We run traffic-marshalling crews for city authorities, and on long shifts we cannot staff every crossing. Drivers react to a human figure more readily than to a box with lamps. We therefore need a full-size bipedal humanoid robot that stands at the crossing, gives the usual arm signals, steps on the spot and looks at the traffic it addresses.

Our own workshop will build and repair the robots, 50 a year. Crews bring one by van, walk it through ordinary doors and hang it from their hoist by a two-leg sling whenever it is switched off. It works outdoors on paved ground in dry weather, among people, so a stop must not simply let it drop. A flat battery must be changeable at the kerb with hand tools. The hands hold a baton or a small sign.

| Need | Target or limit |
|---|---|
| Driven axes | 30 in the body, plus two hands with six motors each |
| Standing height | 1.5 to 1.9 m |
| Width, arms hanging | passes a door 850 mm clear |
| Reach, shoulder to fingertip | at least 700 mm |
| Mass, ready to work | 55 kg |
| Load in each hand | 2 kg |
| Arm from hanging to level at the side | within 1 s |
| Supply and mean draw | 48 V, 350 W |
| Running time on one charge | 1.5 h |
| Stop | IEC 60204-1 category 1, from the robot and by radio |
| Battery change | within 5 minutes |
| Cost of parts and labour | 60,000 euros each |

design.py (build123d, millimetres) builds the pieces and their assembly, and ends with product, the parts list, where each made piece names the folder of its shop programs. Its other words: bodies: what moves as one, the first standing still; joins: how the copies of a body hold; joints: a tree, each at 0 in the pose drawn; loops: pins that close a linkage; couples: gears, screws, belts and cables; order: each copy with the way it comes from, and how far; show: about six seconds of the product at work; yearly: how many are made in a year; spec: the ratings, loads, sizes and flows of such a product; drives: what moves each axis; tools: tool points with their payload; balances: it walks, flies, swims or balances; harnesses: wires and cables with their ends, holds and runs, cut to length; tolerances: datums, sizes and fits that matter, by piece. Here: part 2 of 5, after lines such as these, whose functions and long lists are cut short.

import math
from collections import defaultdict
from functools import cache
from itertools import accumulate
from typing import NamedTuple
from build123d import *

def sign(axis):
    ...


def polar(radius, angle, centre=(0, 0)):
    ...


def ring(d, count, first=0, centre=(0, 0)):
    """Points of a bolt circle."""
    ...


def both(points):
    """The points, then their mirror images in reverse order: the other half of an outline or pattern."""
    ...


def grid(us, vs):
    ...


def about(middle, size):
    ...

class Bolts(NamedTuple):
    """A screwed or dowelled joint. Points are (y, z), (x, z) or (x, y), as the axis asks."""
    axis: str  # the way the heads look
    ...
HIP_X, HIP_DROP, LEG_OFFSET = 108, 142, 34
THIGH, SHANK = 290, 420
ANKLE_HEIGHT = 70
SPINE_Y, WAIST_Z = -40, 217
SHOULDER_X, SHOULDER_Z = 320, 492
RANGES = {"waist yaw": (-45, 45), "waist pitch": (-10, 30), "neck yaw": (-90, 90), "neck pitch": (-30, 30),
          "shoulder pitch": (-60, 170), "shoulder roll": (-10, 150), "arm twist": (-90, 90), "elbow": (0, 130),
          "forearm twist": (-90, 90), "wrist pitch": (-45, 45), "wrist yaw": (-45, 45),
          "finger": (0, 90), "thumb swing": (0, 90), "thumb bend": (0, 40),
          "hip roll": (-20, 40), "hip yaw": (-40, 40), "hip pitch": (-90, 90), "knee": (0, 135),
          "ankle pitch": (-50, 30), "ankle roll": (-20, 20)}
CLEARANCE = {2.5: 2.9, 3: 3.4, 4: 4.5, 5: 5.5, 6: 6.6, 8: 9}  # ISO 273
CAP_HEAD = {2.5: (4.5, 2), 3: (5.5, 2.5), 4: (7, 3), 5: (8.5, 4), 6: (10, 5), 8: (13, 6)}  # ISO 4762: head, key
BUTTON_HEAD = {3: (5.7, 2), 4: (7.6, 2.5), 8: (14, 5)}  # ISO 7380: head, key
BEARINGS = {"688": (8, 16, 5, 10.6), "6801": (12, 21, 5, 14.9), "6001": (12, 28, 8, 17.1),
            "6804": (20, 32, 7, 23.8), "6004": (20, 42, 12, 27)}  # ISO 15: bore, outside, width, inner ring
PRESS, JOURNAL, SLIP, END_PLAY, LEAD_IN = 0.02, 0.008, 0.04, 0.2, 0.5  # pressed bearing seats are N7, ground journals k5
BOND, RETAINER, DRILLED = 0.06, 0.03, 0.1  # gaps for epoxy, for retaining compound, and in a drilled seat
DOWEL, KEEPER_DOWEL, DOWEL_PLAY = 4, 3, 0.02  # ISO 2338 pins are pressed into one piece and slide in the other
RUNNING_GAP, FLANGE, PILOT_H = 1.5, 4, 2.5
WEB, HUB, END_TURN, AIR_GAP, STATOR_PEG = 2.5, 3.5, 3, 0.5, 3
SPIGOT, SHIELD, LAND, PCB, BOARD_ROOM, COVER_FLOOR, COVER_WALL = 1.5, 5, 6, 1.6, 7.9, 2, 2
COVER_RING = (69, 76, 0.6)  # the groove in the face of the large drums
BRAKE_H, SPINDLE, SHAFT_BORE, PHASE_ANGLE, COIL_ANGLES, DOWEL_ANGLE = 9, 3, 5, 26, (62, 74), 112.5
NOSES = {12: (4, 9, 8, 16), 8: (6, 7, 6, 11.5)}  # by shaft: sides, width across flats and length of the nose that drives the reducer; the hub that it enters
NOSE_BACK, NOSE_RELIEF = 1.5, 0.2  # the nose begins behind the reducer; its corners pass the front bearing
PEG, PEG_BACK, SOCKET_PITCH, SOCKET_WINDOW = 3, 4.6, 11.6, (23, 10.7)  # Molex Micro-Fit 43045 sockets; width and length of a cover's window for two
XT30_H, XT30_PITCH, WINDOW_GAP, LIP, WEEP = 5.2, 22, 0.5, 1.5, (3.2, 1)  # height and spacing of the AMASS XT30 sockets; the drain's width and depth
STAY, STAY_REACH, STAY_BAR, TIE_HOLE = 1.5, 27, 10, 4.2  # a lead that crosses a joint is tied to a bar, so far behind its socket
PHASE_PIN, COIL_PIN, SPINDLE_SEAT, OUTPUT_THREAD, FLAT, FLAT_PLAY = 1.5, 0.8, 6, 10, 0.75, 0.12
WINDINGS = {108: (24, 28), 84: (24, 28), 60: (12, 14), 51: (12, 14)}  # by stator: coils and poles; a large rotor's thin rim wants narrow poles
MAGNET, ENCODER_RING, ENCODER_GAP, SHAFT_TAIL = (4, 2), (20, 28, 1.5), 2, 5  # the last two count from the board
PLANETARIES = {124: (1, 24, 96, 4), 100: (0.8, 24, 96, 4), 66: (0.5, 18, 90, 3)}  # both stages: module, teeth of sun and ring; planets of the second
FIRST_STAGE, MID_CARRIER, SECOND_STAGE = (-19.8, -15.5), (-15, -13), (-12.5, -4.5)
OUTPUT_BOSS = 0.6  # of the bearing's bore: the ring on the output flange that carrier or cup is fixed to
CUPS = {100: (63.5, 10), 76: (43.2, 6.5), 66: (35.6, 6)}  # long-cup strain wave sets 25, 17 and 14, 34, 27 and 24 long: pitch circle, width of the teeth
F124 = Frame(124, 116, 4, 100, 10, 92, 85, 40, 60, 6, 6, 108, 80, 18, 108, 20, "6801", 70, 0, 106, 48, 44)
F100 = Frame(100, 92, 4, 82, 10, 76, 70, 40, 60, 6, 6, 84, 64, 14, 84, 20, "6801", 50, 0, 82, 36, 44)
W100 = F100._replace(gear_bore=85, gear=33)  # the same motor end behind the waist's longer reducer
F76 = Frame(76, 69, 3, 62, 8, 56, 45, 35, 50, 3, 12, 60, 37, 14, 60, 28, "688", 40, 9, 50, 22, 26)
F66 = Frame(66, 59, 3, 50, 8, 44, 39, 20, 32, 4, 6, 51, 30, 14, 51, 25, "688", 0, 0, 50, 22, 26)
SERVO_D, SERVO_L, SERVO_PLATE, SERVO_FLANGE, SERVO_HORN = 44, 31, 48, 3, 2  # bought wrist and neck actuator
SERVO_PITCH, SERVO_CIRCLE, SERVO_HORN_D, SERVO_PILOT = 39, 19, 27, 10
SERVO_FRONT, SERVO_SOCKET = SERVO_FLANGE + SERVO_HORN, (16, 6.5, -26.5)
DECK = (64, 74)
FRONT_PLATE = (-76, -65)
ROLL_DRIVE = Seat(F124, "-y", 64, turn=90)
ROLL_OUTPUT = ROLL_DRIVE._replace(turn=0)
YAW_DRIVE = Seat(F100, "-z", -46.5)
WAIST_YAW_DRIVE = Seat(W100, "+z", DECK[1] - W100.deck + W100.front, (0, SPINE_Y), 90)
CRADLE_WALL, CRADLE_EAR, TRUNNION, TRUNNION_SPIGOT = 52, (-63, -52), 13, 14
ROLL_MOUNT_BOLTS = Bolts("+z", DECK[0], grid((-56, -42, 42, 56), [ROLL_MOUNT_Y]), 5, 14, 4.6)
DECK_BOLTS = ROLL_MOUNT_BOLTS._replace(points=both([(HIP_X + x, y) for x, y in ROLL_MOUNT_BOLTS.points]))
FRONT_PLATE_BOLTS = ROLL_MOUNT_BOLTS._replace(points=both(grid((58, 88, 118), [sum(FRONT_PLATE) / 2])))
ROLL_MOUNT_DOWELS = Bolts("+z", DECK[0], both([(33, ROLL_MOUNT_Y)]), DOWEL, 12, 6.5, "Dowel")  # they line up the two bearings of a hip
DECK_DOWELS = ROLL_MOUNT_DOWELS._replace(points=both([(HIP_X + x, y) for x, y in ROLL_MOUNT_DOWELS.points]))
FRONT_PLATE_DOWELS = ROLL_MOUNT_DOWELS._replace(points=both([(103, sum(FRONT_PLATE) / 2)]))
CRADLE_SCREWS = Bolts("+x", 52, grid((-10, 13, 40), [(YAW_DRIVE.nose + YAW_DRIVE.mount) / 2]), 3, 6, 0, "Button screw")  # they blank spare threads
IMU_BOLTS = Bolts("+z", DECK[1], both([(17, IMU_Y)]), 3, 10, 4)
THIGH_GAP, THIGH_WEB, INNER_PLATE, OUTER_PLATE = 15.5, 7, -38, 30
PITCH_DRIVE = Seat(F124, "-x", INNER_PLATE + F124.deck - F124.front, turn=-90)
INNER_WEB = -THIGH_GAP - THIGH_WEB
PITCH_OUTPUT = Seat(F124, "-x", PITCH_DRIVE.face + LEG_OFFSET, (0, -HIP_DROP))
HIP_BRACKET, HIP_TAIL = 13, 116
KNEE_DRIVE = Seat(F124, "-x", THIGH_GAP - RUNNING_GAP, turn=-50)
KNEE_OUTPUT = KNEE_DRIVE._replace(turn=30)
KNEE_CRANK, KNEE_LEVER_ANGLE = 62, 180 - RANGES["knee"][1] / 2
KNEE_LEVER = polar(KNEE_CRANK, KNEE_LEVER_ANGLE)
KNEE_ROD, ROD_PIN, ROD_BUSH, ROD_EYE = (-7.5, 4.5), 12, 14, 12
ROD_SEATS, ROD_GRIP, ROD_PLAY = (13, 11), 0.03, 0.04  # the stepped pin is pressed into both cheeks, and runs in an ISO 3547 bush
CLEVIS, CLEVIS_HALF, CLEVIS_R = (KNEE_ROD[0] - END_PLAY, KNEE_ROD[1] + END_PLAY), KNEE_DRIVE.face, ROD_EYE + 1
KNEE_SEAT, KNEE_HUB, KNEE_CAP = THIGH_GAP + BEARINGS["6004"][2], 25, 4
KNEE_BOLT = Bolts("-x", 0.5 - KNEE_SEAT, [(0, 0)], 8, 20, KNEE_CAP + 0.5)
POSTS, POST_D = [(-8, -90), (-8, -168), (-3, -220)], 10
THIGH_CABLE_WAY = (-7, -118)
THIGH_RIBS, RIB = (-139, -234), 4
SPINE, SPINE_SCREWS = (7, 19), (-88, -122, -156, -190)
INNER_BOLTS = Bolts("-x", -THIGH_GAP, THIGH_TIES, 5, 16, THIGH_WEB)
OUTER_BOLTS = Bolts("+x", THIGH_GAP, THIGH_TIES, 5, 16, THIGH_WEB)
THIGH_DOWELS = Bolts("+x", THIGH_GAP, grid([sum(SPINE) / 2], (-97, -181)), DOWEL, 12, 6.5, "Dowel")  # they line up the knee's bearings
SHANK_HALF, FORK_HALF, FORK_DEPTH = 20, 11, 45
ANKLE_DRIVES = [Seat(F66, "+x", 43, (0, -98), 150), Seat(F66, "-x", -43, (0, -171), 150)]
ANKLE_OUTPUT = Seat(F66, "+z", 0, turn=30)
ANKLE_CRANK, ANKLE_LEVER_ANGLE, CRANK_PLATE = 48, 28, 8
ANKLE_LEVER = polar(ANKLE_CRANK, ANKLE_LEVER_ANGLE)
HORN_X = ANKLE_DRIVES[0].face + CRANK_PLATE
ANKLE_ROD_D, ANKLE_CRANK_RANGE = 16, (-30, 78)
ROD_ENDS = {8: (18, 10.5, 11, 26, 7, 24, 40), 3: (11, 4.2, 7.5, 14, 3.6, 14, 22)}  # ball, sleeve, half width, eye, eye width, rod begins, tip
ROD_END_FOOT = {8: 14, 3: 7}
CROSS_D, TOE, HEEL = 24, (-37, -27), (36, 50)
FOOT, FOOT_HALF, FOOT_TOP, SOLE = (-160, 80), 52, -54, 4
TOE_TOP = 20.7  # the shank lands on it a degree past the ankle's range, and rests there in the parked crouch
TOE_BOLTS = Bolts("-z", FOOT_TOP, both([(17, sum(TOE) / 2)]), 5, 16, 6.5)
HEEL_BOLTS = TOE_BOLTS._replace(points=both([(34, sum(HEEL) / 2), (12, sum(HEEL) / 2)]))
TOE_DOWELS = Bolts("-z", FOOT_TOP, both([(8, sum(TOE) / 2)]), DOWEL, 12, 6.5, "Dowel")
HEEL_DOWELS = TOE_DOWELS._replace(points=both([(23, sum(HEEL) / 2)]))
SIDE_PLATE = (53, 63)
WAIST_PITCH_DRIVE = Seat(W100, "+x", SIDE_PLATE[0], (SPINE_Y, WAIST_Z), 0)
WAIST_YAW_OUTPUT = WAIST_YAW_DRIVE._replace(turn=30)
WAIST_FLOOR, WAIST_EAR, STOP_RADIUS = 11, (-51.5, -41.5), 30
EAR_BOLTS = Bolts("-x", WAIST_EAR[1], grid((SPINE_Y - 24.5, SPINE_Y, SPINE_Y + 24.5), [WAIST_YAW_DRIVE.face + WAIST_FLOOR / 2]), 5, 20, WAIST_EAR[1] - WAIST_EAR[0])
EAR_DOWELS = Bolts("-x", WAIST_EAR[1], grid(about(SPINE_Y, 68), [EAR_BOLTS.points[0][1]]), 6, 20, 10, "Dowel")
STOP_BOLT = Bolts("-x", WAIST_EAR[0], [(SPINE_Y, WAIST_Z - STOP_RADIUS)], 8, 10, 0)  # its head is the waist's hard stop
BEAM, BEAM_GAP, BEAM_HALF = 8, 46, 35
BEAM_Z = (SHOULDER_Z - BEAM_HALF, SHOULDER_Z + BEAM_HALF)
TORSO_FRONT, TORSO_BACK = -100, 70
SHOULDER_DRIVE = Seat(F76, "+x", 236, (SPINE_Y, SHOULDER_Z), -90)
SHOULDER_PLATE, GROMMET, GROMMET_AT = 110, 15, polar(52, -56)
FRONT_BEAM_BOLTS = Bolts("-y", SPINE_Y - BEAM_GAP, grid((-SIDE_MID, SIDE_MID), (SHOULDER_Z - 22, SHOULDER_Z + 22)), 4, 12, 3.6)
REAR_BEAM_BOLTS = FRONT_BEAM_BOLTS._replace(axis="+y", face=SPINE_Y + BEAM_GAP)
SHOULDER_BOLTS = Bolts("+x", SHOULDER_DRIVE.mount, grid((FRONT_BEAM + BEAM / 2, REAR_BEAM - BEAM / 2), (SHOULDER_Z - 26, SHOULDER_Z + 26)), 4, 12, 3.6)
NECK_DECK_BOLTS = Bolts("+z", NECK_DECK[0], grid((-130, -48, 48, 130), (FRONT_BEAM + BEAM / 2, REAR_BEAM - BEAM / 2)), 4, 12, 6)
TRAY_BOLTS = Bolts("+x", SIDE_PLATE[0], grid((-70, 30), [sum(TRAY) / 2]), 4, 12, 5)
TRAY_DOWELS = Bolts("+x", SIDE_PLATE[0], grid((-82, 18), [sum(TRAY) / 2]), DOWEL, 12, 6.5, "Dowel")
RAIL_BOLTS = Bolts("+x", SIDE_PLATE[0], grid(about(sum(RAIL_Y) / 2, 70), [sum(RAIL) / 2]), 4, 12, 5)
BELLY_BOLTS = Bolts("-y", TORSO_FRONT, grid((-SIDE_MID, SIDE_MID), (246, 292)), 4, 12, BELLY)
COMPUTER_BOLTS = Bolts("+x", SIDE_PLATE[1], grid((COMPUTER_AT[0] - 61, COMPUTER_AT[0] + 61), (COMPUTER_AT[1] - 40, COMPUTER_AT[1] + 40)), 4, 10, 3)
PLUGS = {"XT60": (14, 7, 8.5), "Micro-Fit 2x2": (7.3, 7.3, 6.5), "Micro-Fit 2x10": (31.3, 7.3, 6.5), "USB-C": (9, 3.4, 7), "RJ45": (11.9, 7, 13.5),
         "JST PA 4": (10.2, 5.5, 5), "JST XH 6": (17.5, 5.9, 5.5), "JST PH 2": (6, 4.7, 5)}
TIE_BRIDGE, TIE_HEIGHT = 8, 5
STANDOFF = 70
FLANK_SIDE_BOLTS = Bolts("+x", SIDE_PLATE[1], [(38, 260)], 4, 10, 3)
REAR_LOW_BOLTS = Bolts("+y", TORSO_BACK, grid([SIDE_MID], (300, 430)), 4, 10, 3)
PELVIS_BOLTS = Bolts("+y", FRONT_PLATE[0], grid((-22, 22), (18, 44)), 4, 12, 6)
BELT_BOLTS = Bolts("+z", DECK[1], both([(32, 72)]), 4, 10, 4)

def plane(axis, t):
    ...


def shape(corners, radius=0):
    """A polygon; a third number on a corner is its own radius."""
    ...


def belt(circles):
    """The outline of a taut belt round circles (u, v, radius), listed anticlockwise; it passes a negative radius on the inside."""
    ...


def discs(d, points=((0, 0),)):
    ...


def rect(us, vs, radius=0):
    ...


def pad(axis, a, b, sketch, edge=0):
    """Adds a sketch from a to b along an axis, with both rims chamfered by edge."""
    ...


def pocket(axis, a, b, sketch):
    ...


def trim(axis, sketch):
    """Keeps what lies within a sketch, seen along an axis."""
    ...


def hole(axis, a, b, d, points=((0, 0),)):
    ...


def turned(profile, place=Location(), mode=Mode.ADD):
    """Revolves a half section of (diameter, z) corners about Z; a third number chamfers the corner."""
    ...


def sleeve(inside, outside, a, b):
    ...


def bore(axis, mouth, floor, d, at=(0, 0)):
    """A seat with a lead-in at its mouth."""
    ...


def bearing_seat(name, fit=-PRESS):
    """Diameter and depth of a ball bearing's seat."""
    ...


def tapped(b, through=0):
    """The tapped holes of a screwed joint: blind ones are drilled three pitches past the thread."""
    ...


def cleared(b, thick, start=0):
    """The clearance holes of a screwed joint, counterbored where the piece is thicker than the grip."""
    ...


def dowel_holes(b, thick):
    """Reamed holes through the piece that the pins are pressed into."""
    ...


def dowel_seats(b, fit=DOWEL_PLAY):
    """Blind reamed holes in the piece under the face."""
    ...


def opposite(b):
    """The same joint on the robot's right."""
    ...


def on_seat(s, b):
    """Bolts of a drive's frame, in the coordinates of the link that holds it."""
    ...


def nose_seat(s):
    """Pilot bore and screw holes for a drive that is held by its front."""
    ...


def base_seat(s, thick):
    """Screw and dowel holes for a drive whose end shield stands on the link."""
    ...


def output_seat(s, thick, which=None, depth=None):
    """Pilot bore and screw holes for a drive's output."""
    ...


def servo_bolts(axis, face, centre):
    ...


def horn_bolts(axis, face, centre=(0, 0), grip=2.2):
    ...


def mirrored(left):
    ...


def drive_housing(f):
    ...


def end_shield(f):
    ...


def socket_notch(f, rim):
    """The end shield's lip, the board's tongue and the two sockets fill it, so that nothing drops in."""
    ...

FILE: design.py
def drive_cover(f):
    floor, scallop = COVER_FLOOR - f.length, 10.4
    track = f.d / 2 - COVER_WALL - scallop / 2
    spare = round(math.degrees((scallop / 2 + f.m) / (f.ring / 2)))
    with BuildPart() as part:
        turned([(0, -f.length), (f.d, -f.length, LEAD_IN), (f.d, f.deck, LEAD_IN), (f.bore, f.deck, LEAD_IN), (f.bore, floor), (0, floor)])
        if f == F124:
            pocket("z", -f.length, COVER_RING[2] - f.length, discs(COVER_RING[1]) - discs(COVER_RING[0]))
            pocket("z", f.deck - WEEP[1], f.deck, rect((-f.d, 0), about(0, WEEP[0])))  # drains the hip roll drive, whose sockets look up
        with BuildSketch(Plane.XY.offset(floor)):  # the wall is thick only at the screws
            for screw in (45, 135, 225):
                with BuildLine(mode=Mode.PRIVATE):
                    arc = CenterArc((0, 0), track, screw + spare, 90 - 2 * spare)
                SlotArc(arc, scallop)
        extrude(amount=f.deck - floor, mode=Mode.SUBTRACT)
        socket_notch(f, f.deck)
        if not f.latched:
            pocket("z", floor, f.deck, rect((board_edge(f), f.d), (-f.d, f.d)))  # the wall ends at the sockets' mouths, and the back roofs the plugs
        hole("z", -f.length, f.deck, CLEARANCE[f.m], f.cover_bolts.points)
    return part.part


def stay_holes(f):
    """A cable tie passes through two of them, round the bar and a lead."""
    return grid([board_edge(f) + STAY_REACH], sorted({round(y, 1) for lead in about(0, f.pitch) for y in about(lead, SOCKET_PITCH)}))


def cable_stay(f):
    """Lies under two of the cover's screws, and is open over the plugs."""
    (x, half), ears, r = stay_holes(f)[-1], f.stay_bolts.points, STAY_BAR / 2
    with BuildPart() as part:
        pad("z", 0, STAY, belt([(*ears[1], 1.5 * f.m), (x, -half, r), (x, half, r), (*ears[0], 1.5 * f.m), (x - r - 4, half - 2.5, -4), (x - r - 4, 2.5 - half, -4)]))
        hole("z", 0, STAY, CLEARANCE[f.m], ears)
        hole("z", 0, STAY, TIE_HOLE, stay_holes(f))
    return part.part


def make_waist_lid():
    """Closes the waist yaw drive under the pelvis deck."""
    f = W100
    rim, floor = f.deck - (DECK[1] - DECK[0]), COVER_FLOOR - f.length
    with BuildPart() as part:
        turned([(0, -f.length), (f.d, -f.length, LEAD_IN), (f.d, rim, LEAD_IN), (f.bore, rim, LEAD_IN), (f.bore, floor), (0, floor)])
        socket_notch(f, rim)
        pocket("z", -f.length, rim, rect((board_edge(f), f.d), (-f.d, f.d)))  # fingers take the plugs from above and below
        hole("z", -f.length, rim, CLEARANCE[f.m], f.base_bolts.points)
    return part.part


def rotor_shaft(f):
    """A square or hexagon drives the reducer, and two flats take the torque of rotor and brake; retaining compound only fills their play."""
    tail, journal, nose, body = f.land + SHAFT_TAIL, f.shaft + JOURNAL, f.shaft - NOSE_RELIEF, f.shaft + 2
    with BuildPart() as part:
        turned([(SHAFT_BORE, f.tip), (nose, f.tip, 0.3), (nose, f.root), (journal, f.root - 0.3), (journal, f.hub), (body, f.hub, 0.3), (body, f.shield + END_PLAY, 0.3),
                (journal, f.shield + END_PLAY), (journal, tail, 0.3), (SHAFT_BORE, tail)])
        pocket("z", f.root, f.tip, discs(body) - nose_section(f, -FLAT_PLAY / 2))
        pocket("z", f.shield, f.stator - END_TURN, discs(2 * body) - flatted_section(body - FLAT_PLAY, body + 1))
    return part.part


def nose_section(f, play):
    sides, flats, *_ = NOSES[f.shaft]
    return shape(ring((flats + play) / math.cos(math.pi / sides), sides, 90))


def flatted_section(d, round_d=0):
    return discs(round_d or d) & rect(about(0, d - 2 * FLAT), (-d, d))


def encoder_spindle(f):
    with BuildPart() as part:
        pad("z", f.land + ENCODER_GAP + MAGNET[1], SPINDLE_SEAT, discs(SPINDLE))
    return part.part


def make_magnet_cup():
    """Centres the output's magnet on the spindle, behind the end of the steel shaft. Its Z counts from the board."""
    d, face, floor, head = MAGNET[0], ENCODER_GAP, ENCODER_GAP + MAGNET[1], SHAFT_TAIL - 0.3
    with BuildPart() as part:
        turned([(d + DRILLED, face), (d + 2, face), (d + 2, head), (SHAFT_BORE - 0.6, head), (SHAFT_BORE - 0.6, floor + 5),
                (SPINDLE + DRILLED, floor + 5), (SPINDLE + DRILLED, floor), (d + DRILLED, floor)])
    return part.part


def encoder_hub(f):
    """Carries the rotor's ring, far outside the output's magnet. Its Z counts from the board."""
    inside, outside, thick = ENCODER_RING
    face, back, end = ENCODER_GAP + 0.5, ENCODER_GAP + thick, LAND + SPIGOT + SHIELD - BEARINGS[f.bearing][2]
    with BuildPart() as part:
        turned([(f.shaft + DRILLED, face), (inside - BOND, face), (inside - BOND, back), (outside, back), (outside, back + 1.5),
                (f.shaft + 2.4, back + 1.5), (f.shaft + 2.4, end), (f.shaft + DRILLED, end)])
    return part.part


def servo_board(f):
    """Its parts look toward the cover, so its Y is the drive's -Y."""
    with BuildPart() as part:
        half, r = f.notch / 2 - WINDOW_GAP, f.board / 2  # a tongue brings the sockets out to the cover's rim
        root = math.sqrt((r + 1) ** 2 - (half + 1) ** 2)
        pad("z", 0, PCB, belt([(0, 0, r - 0.01), (root, -half - 1, -1), (board_edge(f) - 1, 1 - half, 1), (board_edge(f) - 1, half - 1, 1), (root, half + 1, -1)]))
        hole("z", 0, PCB, 2.7, f.board_bolts.points)
        hole("z", 0, PCB, PHASE_PIN + 0.2, f.phases)
        hole("z", 0, PCB, COIL_PIN + 0.2, [(x, -y) for x, y in f.coil])
        if f.latched:
            hole("z", 0, PCB, PEG, grid([board_edge(f) - PEG_BACK], about(0, SOCKET_PITCH)))
    return part.part


def board_edge(f):
    """The edge at which the two sockets stand."""
    return math.floor(math.sqrt((F66 if f.latched else f).d ** 2 - f.notch ** 2) / 2)


def make_drive_housing_124():
    return drive_housing(F124)


def make_end_shield_124():
    return end_shield(F124)


def make_drive_cover_124():
    return drive_cover(F124)


def make_drive_housing_100():
    return drive_housing(F100)


def make_drive_housing_waist():
    return drive_housing(W100)


def make_end_shield_100():
    return end_shield(F100)


def make_drive_cover_100():
    return drive_cover(F100)


def make_drive_housing_76():
    return drive_housing(F76)


def make_end_shield_76():
    return end_shield(F76)


def make_drive_cover_76():
    return drive_cover(F76)


def make_drive_housing_66():
    return drive_housing(F66)


def make_end_shield_66():
    return end_shield(F66)


def make_drive_cover_66():
    return drive_cover(F66)


def make_cable_stay_100():
    return cable_stay(F100)


def make_cable_stay_76():
    return cable_stay(F76)


def make_cable_stay_66():
    return cable_stay(F66)


def make_rotor_shaft_large():
    return rotor_shaft(F124)


def make_encoder_spindle_large():
    return encoder_spindle(F124)


def make_rotor_shaft_yaw():
    return rotor_shaft(F100)


def make_encoder_spindle_yaw():
    return encoder_spindle(F100)


def make_rotor_shaft_waist():
    return rotor_shaft(W100)


def make_encoder_spindle_waist():
    return encoder_spindle(W100)


def make_rotor_shaft_medium():
    return rotor_shaft(F76)


def make_encoder_spindle_medium():
    return encoder_spindle(F76)


def make_rotor_shaft_small():
    return rotor_shaft(F66)


def make_encoder_spindle_small():
    return encoder_spindle(F66)


def make_encoder_hub_12():
    return encoder_hub(F124)


def make_encoder_hub_8():
    return encoder_hub(F76)


def make_servo_board_leg():
    return servo_board(F124)


def make_servo_board_hip():
    return servo_board(F124)


def make_servo_board_waist():
    return servo_board(F100)


def make_servo_board_arm():
    return servo_board(F76)


def stator(f):
    top, inner, coils = f.stator - END_TURN, f.rotor / 2 + AIR_GAP, WINDINGS[f.bore][0]
    with BuildPart() as part:
        sleeve(2 * inner, f.bore - BOND, top - f.stack, top)
        with BuildSketch(Plane.XY.offset(f.stator)):  # the coils
            Circle(f.bore / 2 - 2)
            Circle(inner + 1, mode=Mode.SUBTRACT)
            for k in range(coils // 2):
                Rectangle(f.d, 1.5, (k + 0.5) * 360 / coils, mode=Mode.SUBTRACT)
        extrude(amount=-f.stack - 2 * END_TURN)
        pad("z", f.land - PCB - 1, top - f.stack, discs(PHASE_PIN, f.phases))
        pad("z", top, f.web + WEB, discs(STATOR_PEG, f.peg))
    return part.part


def rotor(f):
    """Magnets and back iron in the rim, on a web; the brake may nest behind it."""
    top, hub, rim = f.stator - END_TURN, f.shaft + 6, f.rotor - 7
    with BuildPart() as part:
        sleeve(rim, f.rotor, top - f.stack, top)
        sleeve(0, rim, top - 2, top)
        sleeve(0, hub, top - f.stack + 7 * bool(f.brake and not f.brake_bay), top)
        if rim > 3 * hub:
            hole("z", top - 2, top, round(rim / 4), ring((rim + hub) / 2, 6))
        pocket("z", top - f.stack, top, flatted_section(f.shaft + 2 + RETAINER))
    return part.part


def brake_body(f):
    z, inside, groove = f.shield, f.shaft + 7, f.brake - 12
    with BuildPart() as part:
        turned([(inside, z), (f.brake, z), (f.brake, z + BRAKE_H), (inside, z + BRAKE_H), (inside, z + 7.6), (groove, z + 7.6), (groove, z + 6.4), (inside, z + 6.4)])
        hole("z", z, z + BRAKE_H, f.brake_bolts.m, f.brake_bolts.points)
        pad("z", f.land - PCB - 1, z, discs(COIL_PIN, f.coil))
    return part.part


def brake_disc(f):
    with BuildPart() as part:
        sleeve(0, f.shaft + 6, f.shield + 2, f.shield + BRAKE_H)
        sleeve(f.shaft + 5, f.brake - 13, f.shield + 6.5, f.shield + 7.5)
        pocket("z", f.shield, f.shield + BRAKE_H, flatted_section(f.shaft + 2 + SLIP))
    return part.part


def output_outer_ring(f):
    inside, seat, dowel_at = f.flange + 0.1, f.gear_bore - SLIP - PRESS, f.keeper_dowel.points[0]
    with BuildPart() as part:
        turned([(seat, -FLANGE), (f.d, -FLANGE, LEAD_IN), (f.d, 0, LEAD_IN), (f.nose - SLIP, 0), (f.nose - SLIP, f.nose_h, LEAD_IN),
                (inside, f.nose_h), (inside, -FLANGE / 2), (seat, -FLANGE / 2)])
        hole("z", -FLANGE, 0, CLEARANCE[f.m], f.mount_bolts.points)
        cleared(f.keeper_bolts, FLANGE)
        with BuildSketch(Plane.XY.offset(-FLANGE)):  # the dowel only clocks it: the ring gear centres it
            with Locations(dowel_at):
                SlotCenterToCenter(0.6, KEEPER_DOWEL + DOWEL_PLAY, math.degrees(math.atan2(dowel_at[1], dowel_at[0])))
        extrude(amount=FLANGE, mode=Mode.SUBTRACT)
    return part.part


def output_back(f):
    """The inner face of the output, which carrier or cup is fixed to."""
    return f.front - OUTPUT_THREAD - 0.5


def output_threads(f):
    hole("z", f.front - OUTPUT_THREAD, f.front, f.out_m, ring(f.circle, f.out_n))


def output_inner_ring(f):
    with BuildPart() as part:
        turned([(f.race, output_back(f)), (f.flange, output_back(f)), (f.flange, f.front, LEAD_IN), (f.race, f.front)])
        if f.circle > f.race:
            output_threads(f)
    return part.part


def output_flange(f):
    """The aluminium hub that is shrunk into the output bearing, hollow from behind; it ends in the pilot."""
    back, wall, top, boss = output_back(f), f.front - 3, f.front + PILOT_H, round(OUTPUT_BOSS * f.race)
    with BuildPart() as part:
        turned([(SPINDLE + RETAINER, back - 2), (SPINDLE + 5, back - 2), (SPINDLE + 5, top - 2), (f.pilot - 6, top - 2), (f.pilot - 6, wall), (f.race - 4, wall), (f.race - 4, back),
                (f.race + PRESS, back), (f.race + PRESS, f.front), (f.pilot - SLIP, f.front), (f.pilot - SLIP, top, LEAD_IN), (0, top), (0, SPINDLE_SEAT), (SPINDLE + RETAINER, SPINDLE_SEAT)])
        sleeve(boss - 5, boss, back, top - 2 if boss < f.pilot else wall)
        if f.circle < f.race:
            pad("z", back, wall, discs(min(2 * f.out_m, f.race - f.circle - 1), ring(f.circle, f.out_n)))
            output_threads(f)
    return part.part


def cup_flange(f):
    with BuildPart() as part:
        add(output_flange(f))
        sleeve(SPINDLE + 2, round(OUTPUT_BOSS * f.race) - 2, output_back(f) - 3, output_back(f) - 1.9)
    return part.part


def pitch_circles(f):
    module, sun, annulus, _ = PLANETARIES[f.d]
    return module * sun, module * annulus


def ring_gear(f):
    module, inside, seat = PLANETARIES[f.d][0], pitch_circles(f)[1], f.gear_bore - SLIP
    rim = inside + 7 * module
    with BuildPart() as part:
        turned([(inside, FIRST_STAGE[0]), (rim, FIRST_STAGE[0]), (rim, -FLANGE - 2), (seat, -FLANGE - 2), (seat, -FLANGE / 2), (seat - 2, -FLANGE / 2),
                (seat - 2, -FLANGE), (inside, -FLANGE)])
    return part.part


def planet_carrier(f):
    module, (sun, annulus) = PLANETARIES[f.d][0], pitch_circles(f)
    planet, track, back = (annulus - sun) / 2, (annulus + sun) / 2, output_back(f)
    with BuildPart() as part:
        for (low, high), (under, over), count in ((FIRST_STAGE, MID_CARRIER, 3), (SECOND_STAGE, (back - 2.5, back), PLANETARIES[f.d][3])):
            centres = ring(track, count)
            pad("z", low, high, discs(planet - 0.6, centres))
            pocket("z", low, high - 1.5, discs(planet - 8 * module, centres))
            pad("z", low, under, discs(planet / 3, centres))
            for p in centres:
                pad("z", under, over, belt([(0, 0, sun / 2 + 1), (*p, planet / 6 + 1)]))
        sleeve(0.6 * sun, sun, MID_CARRIER[1], back - 2.5)  # the second stage's sun
        hole("z", *MID_CARRIER, NOSES[f.shaft][3] + 1 if f.tip > MID_CARRIER[0] else SHAFT_BORE)
        hole("z", back - 2, back, SPINDLE + 5 - PRESS)
        hole("z", back - 2.5, back, SHAFT_BORE)
    return part.part


def input_hub(f, top):
    """The reducer's first piece takes the shaft's nose in a broached socket."""
    sleeve(SHAFT_BORE, NOSES[f.shaft][3], f.root + END_PLAY, top)
    pocket("z", f.root, f.tip + END_PLAY / 2, discs(f.shaft - NOSE_RELIEF + SLIP) & nose_section(f, SLIP))


def sun_gear(f):
    with BuildPart() as part:
        sleeve(SHAFT_BORE, pitch_circles(f)[0], FIRST_STAGE[0] - 0.1, FIRST_STAGE[1])
        input_hub(f, max(f.tip, FIRST_STAGE[0] - 0.1))
    return part.part


def circular_spline(f):
    cup, teeth = CUPS[f.d]
    with BuildPart() as part:
        sleeve(cup + 0.6, f.gear_bore - SLIP, -f.gear + 0.2, -FLANGE / 2)
        hole("z", teeth - f.gear, -FLANGE / 2, f.gear_bore - 2)
    return part.part


def flexspline(f):
    (cup, teeth), top, boss = CUPS[f.d], output_back(f) - 1.5, round(OUTPUT_BOSS * f.race)
    with BuildPart() as part:
        turned([(SPINDLE + 5 - PRESS, top + 1.5), (boss, top + 1.5), (boss, top), (cup, top), (cup, -f.gear), (cup - 1.6, -f.gear), (cup - 1.6, teeth - f.gear),
                (cup - 0.7, teeth - f.gear), (cup - 0.7, top - 0.4), (SPINDLE + 5 - PRESS, top - 0.4)])
    return part.part


def wave_generator(f):
    cup, teeth = CUPS[f.d]
    with BuildPart() as part:
        sleeve(0.7 * cup, cup - 2.2, -f.gear, teeth - f.gear)
        sleeve(SHAFT_BORE, 0.7 * cup, -f.gear, 2 - f.gear)
        input_hub(f, teeth - f.gear)
    return part.part


def make_servo_case():
    with BuildPart() as part:
        pad("z", 0, SERVO_FLANGE, rect(about(0, SERVO_PLATE), about(0, SERVO_PLATE), 4))
        pad("z", -SERVO_L, 0, discs(SERVO_D - 0.1))
        pocket("z", -SERVO_L, 10 - SERVO_L, rect((SERVO_SOCKET[0], SERVO_D), (-SERVO_D, SERVO_D)))
        for y in (-SERVO_SOCKET[1], SERVO_SOCKET[1]):  # JST PA 4
            w, h, depth = PLUGS["JST PA 4"]
            pocket("x", SERVO_SOCKET[0] - depth, SERVO_SOCKET[0], rect(about(y, w), about(SERVO_SOCKET[2], h)))
        hole("z", -6.2, SERVO_FLANGE, SERVO_HORN_D + 0.1)
        cleared(servo_bolts("+z", 0, (0, 0)), SERVO_FLANGE)
    return part.part


def make_servo_output():
    with BuildPart() as part:
        pad("z", -6, SERVO_FRONT, discs(SERVO_HORN_D))
        pad("z", 0, SERVO_FRONT + 2, discs(SERVO_PILOT - SLIP), 0.3)
        hole("z", SERVO_FRONT - 7, SERVO_FRONT, 3, horn_bolts("+z", 0).points)
    return part.part


# ================================================================ Standard parts
def cap_screw(m, length):
    head, key = CAP_HEAD[m]
    with BuildPart() as part:
        turned([(0, -length), (m, -length), (m, 0), (head, 0), (head, m, m / 10), (0, m)])
        pocket("z", 0.45 * m, m, shape(ring(key / math.cos(math.pi / 6), 6)))
    return part.part


def button_screw(m, length):
    head, key = BUTTON_HEAD[m]
    with BuildPart() as part:
        turned([(0, -length), (m, -length), (m, 0), (head, 0), (head, 0.15 * m), (1.3 * key, 0.55 * m), (0, 0.55 * m)])
        pocket("z", 0.2 * m, m, shape(ring(key / math.cos(math.pi / 6), 6)))
    return part.part


def plain(inside, outside, a, b):
    """Bushes, spacers, inserts and magnets."""
    with BuildPart() as part:
        sleeve(inside, outside, a, b)
    return part.part


def dowel(d, length):
    with BuildPart() as part:
        pad("z", 0, length, discs(d), 0.4)
    return part.part


def inner_ring(name):
    d, _, width, land = BEARINGS[name]
    return plain(d, land, 0, width)


def outer_ring(name):
    _, outside, width, land = BEARINGS[name]
    with BuildPart() as part:
        turned([(land + 0.1, 0.3), (outside - 3, 0.3), (outside - 3, 0), (outside, 0, 0.3), (outside, width, 0.3), (outside - 3, width), (outside - 3, width - 0.3), (land + 0.1, width - 0.3)])
    return part.part


def thin_nut(m, flats, height):
    with BuildPart() as part:
        pad("z", 0, height, shape(ring(flats / math.cos(math.pi / 6), 6)))
        hole("z", 0, height, m)
    return part.part


def rod_end_ball(m):
    ball, neck, half, *_ = ROD_ENDS[m]
    with BuildPart() as part:
        Sphere(ball / 2)
        Cylinder(neck / 2, 2 * half)
        for side in (-1, 1):
            pad("z", side * (half - m / 4), side * half, discs(ROD_END_FOOT[m]))
        Hole(m / 2 + 0.02)
    return part.part


def rod_end_eye(m):
    """Its shank points along +X."""
    ball, _, _, eye, width, _, tip = ROD_ENDS[m]
    with BuildPart() as part:
        Cylinder(eye / 2, width, rotation=(0, 0, 180))
        pad("x", eye / 2 - 1, tip, discs(m))
        Sphere(ball / 2 + 0.04, mode=Mode.SUBTRACT)
    return part.part


def make_standoff():
    with BuildPart() as part:
        pad("z", 0, STANDOFF, shape(ring(7 / math.cos(math.pi / 6), 6)))
        pad("z", -6, 0, discs(4))
        hole("z", STANDOFF - 10, STANDOFF, 4)
    return part.part


def tie_bridge():
    """The cable runs over it along X."""
    pad("z", 0, TIE_HEIGHT, rect(about(TIE_BRIDGE, 9), (-4, 4), 1))
    pocket("y", -4, 4, rect(about(TIE_BRIDGE, 5), (1, 3)))


def make_bonded_tie_mount():
    with BuildPart() as part:
        pad("z", 0, 1, rect(about(TIE_BRIDGE, 19), about(0, 19), 2))
        tie_bridge()
    return part.part


def make_tie_mount():
    with BuildPart() as part:
        pad("z", 0, 2, rect((-4, TIE_BRIDGE), (-4, 4), 2))
        tie_bridge()
        hole("z", 0, 2, CLEARANCE[3])
    return part.part


def make_grommet():
    with BuildPart() as part:
        turned([(4.6, -2), (GROMMET + 4, -2), (GROMMET + 4, 0), (GROMMET + 0.1, 0), (GROMMET + 0.1, F76.nose_h, 1), (4.6, F76.nose_h)])
    return part.part


def make_lifting_eye():
    with BuildPart() as part:
        turned([(0, -13), (8, -13), (8, 0), (20, 0), (20, 3), (12, 8), (0, 8)])
        with Locations((0, 0, 18)):
            Torus(14, 3.5, rotation=(90, 0, 0))
    return part.part


# ================================================================ Pelvis and legs
def make_pelvis_deck():
    with BuildPart() as part:
        pad("z", *DECK, shape(both([(40, -94), (62, -78), (128, -78), (128, -62), (70, -48, 12), (70, 40, 20), (172, 62), (172, 80)]), 6))
        hole("z", *DECK, W100.bore, [WAIST_YAW_DRIVE.centre])
        pocket("z", *DECK, rect((-52, 52), (12, 50), 9))
        pocket("z", *DECK, rect(about(0, W100.notch), (SPINE_Y, 20)))  # for the drive's sockets
        base_seat(WAIST_YAW_DRIVE, DECK[1] - DECK[0])
        for b in (DECK_DOWELS, FRONT_PLATE_DOWELS):
            dowel_holes(b, DECK[1] - DECK[0])
        for b in (DECK_BOLTS, FRONT_PLATE_BOLTS):
            cleared(b, DECK[1] - DECK[0])
        for b in (IMU_BOLTS, BELT_BOLTS):
            tapped(b, DECK[1] - DECK[0])
        tie_holes("Pelvis deck", DECK[1] - DECK[0])
    return part.part


def make_pelvis_front_plate():
    seat, width = bearing_seat("6804", BOND)
    with BuildPart() as part:
        pad("y", *FRONT_PLATE, belt([(-HIP_X, 0, 28), (-55, -10, -20), (55, -10, -20), (HIP_X, 0, 28), (122, DECK[0] - 6, 6), (-122, DECK[0] - 6, 6)]))
        for side in (-1, 1):
            bore("y", FRONT_PLATE[0], FRONT_PLATE[0] + width, seat, (side * HIP_X, 0))
            hole("y", *FRONT_PLATE, round(seat) - 4, [(side * HIP_X, 0)])
            pocket("y", FRONT_PLATE[0], FRONT_PLATE[0] + 6, rect(about(side * HIP_X, 22), (23, 46), 5))
            pocket("y", *FRONT_PLATE, rect(about(side * 68, 34), (22, 46), 7))
        pocket("y", *FRONT_PLATE, rect((-45, 45), (51.5, 80), 5.5))  # for the waist lid
        pocket("y", *FRONT_PLATE, rect((-14, 14), (20, 42), 7))
        tapped(FRONT_PLATE_BOLTS)
        dowel_seats(FRONT_PLATE_DOWELS)
        cleared(PELVIS_BOLTS, FRONT_PLATE[1] - FRONT_PLATE[0])
    return part.part


def make_roll_mount():
    r = DECK[0]
    with BuildPart() as part:
        pad("y", ROLL_DRIVE.nose, ROLL_DRIVE.mount, belt([(0, 0, r), (r - 2, r - 2, 2), (2 - r, r - 2, 2)]))
        nose_seat(ROLL_DRIVE)
        tapped(ROLL_MOUNT_BOLTS)
        dowel_seats(ROLL_MOUNT_DOWELS)
    return part.part


def make_hip_cradle():
    under, floor, back, ear = YAW_DRIVE.nose, YAW_DRIVE.mount, ROLL_DRIVE.face, 9.3
    with BuildPart() as part:
        pad("z", under, 0, shape(both([(ear, CRADLE_EAR[0]), (52, -28, 30), (52, back - 10, 8), (40, back)])))
        pad("y", CRADLE_WALL, back, discs(80))
        room = both([(ear, CRADLE_EAR[1]), (ear, -90), (80, -90), (80, CRADLE_WALL)])  # the key reaches the roll screws past the ear
        pocket("z", floor, 50, shape(room))
        pad("y", *CRADLE_EAR, belt([(0, 0, 11.5), (0, -14, ear - 0.3)]))
        nose_seat(YAW_DRIVE)
        output_seat(ROLL_OUTPUT, back - CRADLE_WALL)
        bore("y", *CRADLE_EAR, TRUNNION_SPIGOT)
        tapped(CRADLE_SCREWS)
        tapped(opposite(CRADLE_SCREWS))
    return part.part


def make_trunnion():
    d, _, width, _ = BEARINGS["6804"]
    spigot, shoulder = WAIST_EAR[0] - WAIST_EAR[1], CRADLE_EAR[0] - FRONT_PLATE[0] - width - END_PLAY
    with BuildPart() as part:
        turned([(0, spigot), (TRUNNION_SPIGOT - RETAINER, spigot, LEAD_IN), (TRUNNION_SPIGOT - RETAINER, 0), (23, 0), (23, shoulder),
                (d + JOURNAL, shoulder), (d + JOURNAL, TRUNNION, LEAD_IN), (0, TRUNNION)])
    return part.part


def make_hip_bracket():
    """Its corner is waisted to pass the roll mount, and runs out into both arms in wide radii."""
    top, inside, half, waist, throat = YAW_DRIVE.face, PITCH_OUTPUT.face, 38, 21.5, 20
    outside, under = inside - HIP_BRACKET, top - HIP_BRACKET
    with BuildPart() as part:
        pad("z", under, top, belt([(0, 0, half), (inside + 16, waist + 30, -30), (outside - 1, waist - 1, 1), (outside - 1, 1 - waist, 1), (inside + 16, -waist - 30, -30),
                                   (0, 0, half), (62, -42, -20), (HIP_TAIL - 6, -10, 6), (HIP_TAIL - 6, 10, 6), (62, 42, -20)]))
        pad("x", outside, inside, belt([(0, -HIP_DROP, half), (half - 20, 24 - HIP_DROP, 20), (waist + 30, under - 16, -30), (waist - 1, top - 1, 1),
                                        (1 - waist, top - 1, 1), (-waist - 30, under - 16, -30), (20 - half, 24 - HIP_DROP, 20)]))
        pad("y", -waist, waist, shape([(inside, top), (outside, top), (outside, under - 24), (inside, under - 24), (inside, under, throat), (inside + 24, under), (inside + 24, top)]))
        trim("y", shape([(outside, -200), (HIP_TAIL, -200), (HIP_TAIL, top), (outside, top, 5)]))
        hole("x", outside, outside + 2.5, 2 * half - 4, [PITCH_OUTPUT.centre])
        pocket("x", outside, outside + 1.5, rect((-13, 13), (-100, top - 12), 8))
        pocket("z", under, top, rect((42, 96), (-12, 12), 9))
        output_seat(YAW_DRIVE, HIP_BRACKET)
        output_seat(PITCH_OUTPUT, HIP_BRACKET)
        tie_holes("Hip bracket")
    return part.part


def thigh_plate(face, notch=()):
    """A plate from the gap out to a face, with its channel and its knee bearing."""
    way, (seat, _) = math.copysign(1, face), bearing_seat("6004")
    folded = polar(-ANKLE_DRIVES[0].centre[1], RANGES["knee"][1] - 90, (0, -THIGH))  # the shank stops on the back edge, just past the knee's range
    pad("x", way * THIGH_GAP, face, belt([(0, 0, 64), (-56, -64, -16), *notch, (0, -THIGH, 27), (*folded, -40), (56, -64, -16)]), 1)
    bore("x", way * THIGH_GAP, way * KNEE_SEAT, seat, (0, -THIGH))
    hole("x", 0, face, round(seat) - 4, [(0, -THIGH)])
    for mouth in (THIGH_GAP, THIGH_GAP + THIGH_WEB):
        bore("x", way * mouth, way * (2 * THIGH_GAP + THIGH_WEB - mouth), 20, THIGH_CABLE_WAY)
    dowel_holes(THIGH_DOWELS if way > 0 else opposite(THIGH_DOWELS), THIGH_WEB)

@cache
def make_inner_thigh_plate_left():
    """Its head is the hip pitch drive's cover, and the channel's flanges run into the head's rim at their full depth."""
    half, top, end = F124.notch / 2, -88, 27 - THIGH
    mouth = [(half, -40), (half, -66, 12)]

    def wall(z, radius):
        return 27 - 3.5 * (z - top) / (end - top), z, radius

    with BuildPart() as part:
        thigh_plate(INNER_PLATE)
        pocket("x", INNER_PLATE, INNER_WEB - RIB, shape(both([*mouth, wall(top, 20), wall(end, 20)])))
        for upper, lower in zip([[*mouth, wall(top, 20)], *([wall(z - RIB / 2, 5.2)] for z in THIGH_RIBS)], [*(wall(z + RIB / 2, 5.2) for z in THIGH_RIBS), wall(end, 20)]):
            pocket("x", INNER_PLATE, INNER_WEB, shape(both([*upper, lower])))
        hole("x", INNER_PLATE, INNER_WEB, F124.bore)
        hole("x", INNER_WEB, -THIGH_GAP - COVER_FLOOR, F124.bore - 12)
        base_seat(PITCH_DRIVE, -THIGH_GAP - INNER_PLATE)
        cleared(INNER_BOLTS, THIGH_WEB)
        tie_holes("Inner thigh plate", THIGH_WEB)
    return part.part


@cache
def make_outer_thigh_plate_left():
    with BuildPart() as part:
        thigh_plate(OUTER_PLATE, [(-29, -122, 8), (-32, -150, -8), (-31, -178, -8), (-24, -202, 8)])
        pocket("x", KNEE_DRIVE.mount, OUTER_PLATE, rect((-80, 80), (-68, 80)))
        pocket("x", THIGH_GAP + THIGH_WEB, OUTER_PLATE, shape([(-28, -74), (-28, -118), (-16, -142), (-16, -258), (21, -258), (30, -74)], 8))
        nose_seat(KNEE_DRIVE)
        cleared(OUTER_BOLTS, THIGH_WEB)
    return part.part


def make_inner_thigh_plate_right():
    return mirrored(make_inner_thigh_plate_left())


def make_outer_thigh_plate_right():
    return mirrored(make_outer_thigh_plate_left())


def make_thigh_spine():
    with BuildPart() as part:
        pad("y", *SPINE, rect((-THIGH_GAP, THIGH_GAP), (SPINE_SCREWS[-1] - 8, SPINE_SCREWS[0] + 8), 1))
        for a, b in zip(SPINE_SCREWS, SPINE_SCREWS[1:]):
            pocket("y", *SPINE, rect((-7, 7), (b + 5, a - 5), 5.5))
        tapped(INNER_BOLTS)
        tapped(OUTER_BOLTS)
        dowel_seats(THIGH_DOWELS)
        dowel_seats(opposite(THIGH_DOWELS))
    return part.part


def tapped_rod(d, length, m, depth):
    """A round bar along Z, tapped at both ends."""
    with BuildPart() as part:
        pad("z", 0, length, discs(d), LEAD_IN)
        tapped(Bolts("-z", 0, [(0, 0)], m, depth, 0))
        tapped(Bolts("+z", length, [(0, 0)], m, depth, 0))
    return part.part


def make_thigh_post():
    return tapped_rod(POST_D, 2 * THIGH_GAP, INNER_BOLTS.m, INNER_BOLTS.length - THIGH_WEB)


def rod_pin_seats(at):
    for d, inside, outside in zip(ROD_SEATS, CLEVIS, (-CLEVIS_HALF, CLEVIS_HALF)):
        hole("x", inside, outside, d, [at])


def make_rod_pin():
    """Its thin end passes the bush without touching it; a cone leads in each larger step."""
    (head, foot), journal = (d + ROD_GRIP for d in ROD_SEATS), ROD_PIN - ROD_PLAY
    with BuildPart() as part:
        turned([(0, -CLEVIS_HALF), (head, -CLEVIS_HALF, LEAD_IN), (head, CLEVIS[0] - LEAD_IN), (journal, CLEVIS[0]), (journal, CLEVIS[1] - LEAD_IN),
                (foot, CLEVIS[1]), (foot, CLEVIS_HALF, LEAD_IN), (0, CLEVIS_HALF)])
    return part.part


@cache
def make_knee_crank_left():
    """A clevis, bridged on the side that the rod never sweeps."""
    pin, bridge = (KNEE_CRANK, 0, CLEVIS_R), [(KNEE_CRANK + u, -CLEVIS_R - 4, 6) for u in (-9, 3)]
    with BuildPart() as part:
        pad("x", CLEVIS[1], CLEVIS_HALF, belt([(0, 0, 40), bridge[1], pin]))
        pad("x", -CLEVIS_HALF, CLEVIS[1], belt([*bridge, pin]))
        pocket("x", *CLEVIS, rect((0, 2 * KNEE_CRANK), (-CLEVIS_R, 2 * CLEVIS_R)))
        output_seat(KNEE_OUTPUT, CLEVIS_HALF - CLEVIS[1])
        rod_pin_seats(pin[:2])
    return part.part


def make_knee_crank_right():
    return mirrored(make_knee_crank_left())


def make_knee_rod():
    """Cranked forward, so that it passes the knee's hub in a deep squat."""
    with BuildPart() as part:
        pad("x", *KNEE_ROD, belt([(0, 0, ROD_EYE), (-8, -26, 8), (-8, 26 - THIGH, 8), (0, -THIGH, ROD_EYE), (15, 21 - THIGH, -12), (15, -21, -12)]))
        pocket("y", -16, -10, rect(about(sum(KNEE_ROD) / 2, 7), (36 - THIGH, -36), 3.5))
        for z in (0, -THIGH):
            bore("x", *KNEE_ROD, ROD_BUSH, (0, z))
    return part.part


def make_knee_pin():
    d = BEARINGS["6004"][0] - PRESS
    with BuildPart() as part:
        turned([(0, 0.5 - KNEE_SEAT), (d, 0.5 - KNEE_SEAT, LEAD_IN), (d, KNEE_SEAT), (KNEE_HUB, KNEE_SEAT), (KNEE_HUB, KNEE_SEAT + KNEE_CAP, LEAD_IN), (0, KNEE_SEAT + KNEE_CAP)])
        tapped(KNEE_BOLT._replace(axis="-z"))
    return part.part


def make_knee_cap():
    with BuildPart() as part:
        turned([(CLEARANCE[8], 0), (KNEE_HUB, 0), (KNEE_HUB, KNEE_CAP, LEAD_IN), (CLEARANCE[8], KNEE_CAP)])
    return part.part


@cache
def make_shank_left():
    upper, lower = (s.centre[1] for s in ANKLE_DRIVES)
    seat, width = bearing_seat("6001", RETAINER)
    with BuildPart() as part:
        pad("x", -SHANK_HALF, SHANK_HALF, belt([
            (0, 0, 15), (0, upper, 39), (0, lower, 39), (-70, -240, -40), (-32, 72 - SHANK, -9), (-23, 58 - SHANK, 4), (-21.5, 40 - SHANK, -9), (-21.5, 19 - SHANK, -9),
            (0, -SHANK, 18), (21.5, 19 - SHANK, -9), (21.5, 48 - SHANK, -9), (24, 66 - SHANK, 4), (33, 80 - SHANK, -9), (70, -240, -40), (0, lower, 39), (0, upper, 39)]))
        for side in (-1, 1):  # the tongue between the thigh plates
            pocket("x", side * CLEVIS_HALF, side * SHANK_HALF, shape([(-60, -34), (-10, -34, 10), (50, -94), (50, 30), (-60, 30)]))
        pad("x", -CLEVIS_HALF, CLEVIS_HALF, belt([(0, -30, 22), (0, 0, 17), (*KNEE_LEVER, CLEVIS_R), (-39.5, -11, -20)]))
        pocket("y", -50, 50, rect(CLEVIS, (14, 2 * KNEE_CRANK), 6.1))
        pad("x", -THIGH_GAP, THIGH_GAP, discs(KNEE_HUB))
        bore("x", THIGH_GAP, -THIGH_GAP, BEARINGS["6004"][0])
        rod_pin_seats(KNEE_LEVER)
        for s in ANKLE_DRIVES:
            way = sign(s.axis)
            pad("x", 0, s.nose, discs(F66.d + 8, [s.centre]), 1)
            hole("x", -way * SHANK_HALF, s.mount, F66.d + 1, [s.centre])
            nose_seat(s)
            pocket("x", way * 1.5, way * SHANK_HALF, belt([(0, -236, 26), (0, 70 - SHANK, 19)]))
            pocket("x", way * 3, way * SHANK_HALF, discs(30, [(0, -44)]))
            bore("x", way * SHANK_HALF, way * (SHANK_HALF - width), seat, (0, -SHANK))
        hole("x", -SHANK_HALF, SHANK_HALF, 13, both([(27, (upper + lower) / 2)]))  # lighten it
        hole("x", -SHANK_HALF, SHANK_HALF, round(seat) - 4, [(0, -SHANK)])
        pocket("y", -40, 40, rect((-FORK_HALF, FORK_HALF), (-SHANK - 30, FORK_DEPTH - SHANK), 5.5))
    return part.part


def make_shank_right():
    return mirrored(make_shank_left())


def make_ankle_crank():
    with BuildPart() as part:
        pad("z", 0, CRANK_PLATE, belt([(0, 0, 23), (ANKLE_CRANK, 0, 9)]))
        output_seat(ANKLE_OUTPUT, CRANK_PLATE)
        hole("z", 0, CRANK_PLATE, 8, [(ANKLE_CRANK, 0)])
    return part.part


def push_rod(d, m, centres):
    *_, begins, tip = ROD_ENDS[m]
    return tapped_rod(d, centres - 2 * begins, m, tip - begins)


def make_long_ankle_rod():
    return push_rod(ANKLE_ROD_D, 8, SHANK + ANKLE_DRIVES[0].centre[1])


def make_short_ankle_rod():
    return push_rod(ANKLE_ROD_D, 8, SHANK + ANKLE_DRIVES[1].centre[1])


def make_ankle_cross():
    """Its Z is the roll axis, toward the heel."""
    d, _, width, _ = BEARINGS["6001"]
    a, b = TOE[1] + END_PLAY, HEEL[0] - END_PLAY
    with BuildPart() as part:
        turned([(0, TOE[1] - width), (d + JOURNAL, TOE[1] - width, LEAD_IN), (d + JOURNAL, a), (15, a), (15, a + 1), (CROSS_D, -9), (CROSS_D, 9), (15, b - 8), (15, b),
                (d + JOURNAL, b), (d + JOURNAL, HEEL[0] + width, LEAD_IN), (0, HEEL[0] + width)])
        trim("z", rect(about(0, 2 * FORK_HALF - 0.6), (-CROSS_D, CROSS_D)))
        bore("x", FORK_HALF - 0.3, -FORK_HALF, d - PRESS)
    return part.part


def ankle_ear(inside, outside):
    seat, width = bearing_seat("6001", RETAINER)
    bore("y", inside, inside + math.copysign(width, inside), seat)
    hole("y", inside, outside, round(seat) - 4)


def make_toe_bracket():
    with BuildPart() as part:
        pad("y", *TOE, belt([(15, TOE_TOP - 3, 3), (-15, TOE_TOP - 3, 3), (-22, FOOT_TOP + 1, 1), (22, FOOT_TOP + 1, 1)]))
        pocket("y", *TOE, rect((-11, 11), (FOOT_TOP + 9, -20), 5.5))
        ankle_ear(TOE[1], TOE[0])
        tapped(TOE_BOLTS)
        dowel_seats(TOE_DOWELS)
    return part.part


def make_heel_bracket():
    top = round(ANKLE_LEVER[1]) + 7
    with BuildPart() as part:
        pad("y", *HEEL, belt([(0, 0, 18), (-24.5, -22, -6.5), (-35, top - 3, 3), (2 - HORN_X, top - 2, 2), (1 - HORN_X, FOOT_TOP + 1, 1),
                              (HORN_X - 1, FOOT_TOP + 1, 1), (HORN_X - 2, top - 2, 2), (35, top - 3, 3), (24.5, -22, -6.5)]))
        ankle_ear(*HEEL)
        for side in (-1, 1):
            hole("x", side * 25, side * HORN_X, 8, [ANKLE_LEVER])
        pocket("y", *HEEL, rect((-13, 13), (FOOT_TOP + 19, -20), 5.5))
        tapped(HEEL_BOLTS)
        dowel_seats(HEEL_DOWELS)
    return part.part


def foot_outline():
    return shape(both([(FOOT_HALF - 6, FOOT[0], 30), (FOOT_HALF, -70, 100), (FOOT_HALF, FOOT[1], 24)]))


def make_foot_plate():
    under = SOLE - ANKLE_HEIGHT
    with BuildPart() as part:
        pad("z", under, FOOT_TOP, foot_outline(), 1)
        for side in (-1, 1):
            pocket("z", under + 2, FOOT_TOP, shape([(side * x, y) for x, y in ((3, -153), (37, -150), (45, -44), (3, -44))], 9))
        for window in (((-42, 42), (-21, 30)), ((-36, 36), (55, 74))):
            pocket("z", under + 2, FOOT_TOP, rect(*window, 9))
        for b in (TOE_BOLTS, HEEL_BOLTS):
            cleared(b, FOOT_TOP - under)
        for b in (TOE_DOWELS, HEEL_DOWELS):
            dowel_holes(b, FOOT_TOP - under)
    return part.part


def make_sole():
    with BuildPart() as part:
        pad("z", 0, SOLE, foot_outline())
    return part.part


# ================================================================ Waist, torso frame and neck
def make_waist_bracket():
    under, s = WAIST_YAW_DRIVE.face, WAIST_PITCH_DRIVE
    floor = under + WAIST_FLOOR
    with BuildPart() as part:
        pad("x", WAIST_EAR[1], s.nose, belt([(*s.centre, 52), (SPINE_Y - 40, under + 1, 1), (SPINE_Y + 40, under + 1, 1)]))
        pocket("y", -100, 20, shape([(-60, floor), (s.mount, floor, 6.2), (s.mount, 280), (-60, 280)]))
        nose_seat(s)
        output_seat(WAIST_YAW_OUTPUT, WAIST_FLOOR)
        tapped(EAR_BOLTS)
        dowel_seats(EAR_DOWELS)
    return part.part


def make_waist_ear():
    """Goes on behind the waist pitch drive, and carries the axis' second bearing and its stop."""
    under, centre, thick = WAIST_YAW_DRIVE.face, WAIST_PITCH_DRIVE.centre, EAR_BOLTS.grip
    with BuildPart() as part:
        pad("x", *WAIST_EAR, belt([(*centre, 14), (SPINE_Y - 35, under + 6, 6), (SPINE_Y + 35, under + 6, 6)]))
        hole("x", *WAIST_EAR, 3 * W100.m + 2, on_seat(WAIST_PITCH_DRIVE, W100.cover_bolts).points)  # clear of the cover's screws and the cable stay
        bore("x", *WAIST_EAR, TRUNNION_SPIGOT, centre)
        tapped(STOP_BOLT, thick)
        cleared(EAR_BOLTS, thick)
        dowel_holes(EAR_DOWELS, thick)
    return part.part


def side_plate():
    """The left plate, without its hub."""
    thick, front, back = SIDE_PLATE[1] - SIDE_PLATE[0], SPINE_Y - BEAM_GAP, SPINE_Y + BEAM_GAP
    pad("x", *SIDE_PLATE, shape([(-68, 175, 30), (-12, 175, 30), (TORSO_BACK, 250), (TORSO_BACK, 440), (back, 449), (back, BEAM_Z[1], 1), (front, BEAM_Z[1], 1),
                                 (front, 450), (TORSO_FRONT, 434), (TORSO_FRONT, 230)], 7))
    for window in (((-76, 32), (288, 358)), ((-76, 32), (368, 436)), ((-70, -10), (452, 518)), ((-62, 22), (256, 270))):
        pocket("x", *SIDE_PLATE, rect(*window, 6.5))
    pocket("x", *SIDE_PLATE, shape([(4, 204), (50, 246), (4, 246)], 6.5))
    pocket("x", *SIDE_PLATE, rect((46, 64), (312, 388), 6.5))
    cleared(TRAY_BOLTS, thick)
    cleared(RAIL_BOLTS, thick)
    dowel_holes(TRAY_DOWELS, thick)
    for b in (COMPUTER_BOLTS, FLANK_SIDE_BOLTS):
        tapped(b, thick)
    for b in (FRONT_BEAM_BOLTS, REAR_BEAM_BOLTS, BELLY_BOLTS, REAR_LOW_BOLTS):
        tapped(b)
    tie_holes("Side plate", thick)


def make_side_plate_left():
    with BuildPart() as part:
        side_plate()
        output_seat(WAIST_PITCH_DRIVE, SIDE_PLATE[1] - SIDE_PLATE[0])
    return part.part


def make_side_plate_right():
    seat, width = bearing_seat("6804", BOND)
    low, high = RANGES["waist pitch"]
    with BuildPart() as part:
        side_plate()
        bore("x", SIDE_PLATE[1], TRUNNION - WAIST_EAR[0] - width, seat, WAIST_PITCH_DRIVE.centre)
        hole("x", *SIDE_PLATE, round(seat) - 4, [WAIST_PITCH_DRIVE.centre])
        with BuildSketch(plane("x", SIDE_PLATE[0])):  # the stop meets the slot's ends a degree past the range
            with BuildLine(mode=Mode.PRIVATE):
                track = CenterArc(WAIST_PITCH_DRIVE.centre, STOP_RADIUS, -90 - high, high - low)
            SlotArc(track, CAP_HEAD[STOP_BOLT.m][0] + 1)
        extrude(amount=SIDE_PLATE[1] - SIDE_PLATE[0], mode=Mode.SUBTRACT)
    return mirrored(part.part)


def beam(faces, windows, middle):
    pad("y", *faces, rect((-SHOULDER_DRIVE.mount, SHOULDER_DRIVE.mount), BEAM_Z, 1))
    for span in middle:
        pocket("y", *faces, rect(span, (SHOULDER_Z - 23, SHOULDER_Z + 16), 7))
    for a, b in windows:
        for span in ((a, b), (-b, -a)):
            pocket("y", *faces, rect(span, about(SHOULDER_Z, 48), 7))
    for b in (SHOULDER_BOLTS, opposite(SHOULDER_BOLTS), NECK_DECK_BOLTS):
        tapped(b)
    for p in NECK_DECK_BOLTS.points:
        if any(a < abs(p[0]) < b for a, b in windows):  # a hole over a window is tapped through into it
            tapped(NECK_DECK_BOLTS._replace(points=[p]), BEAM_HALF)
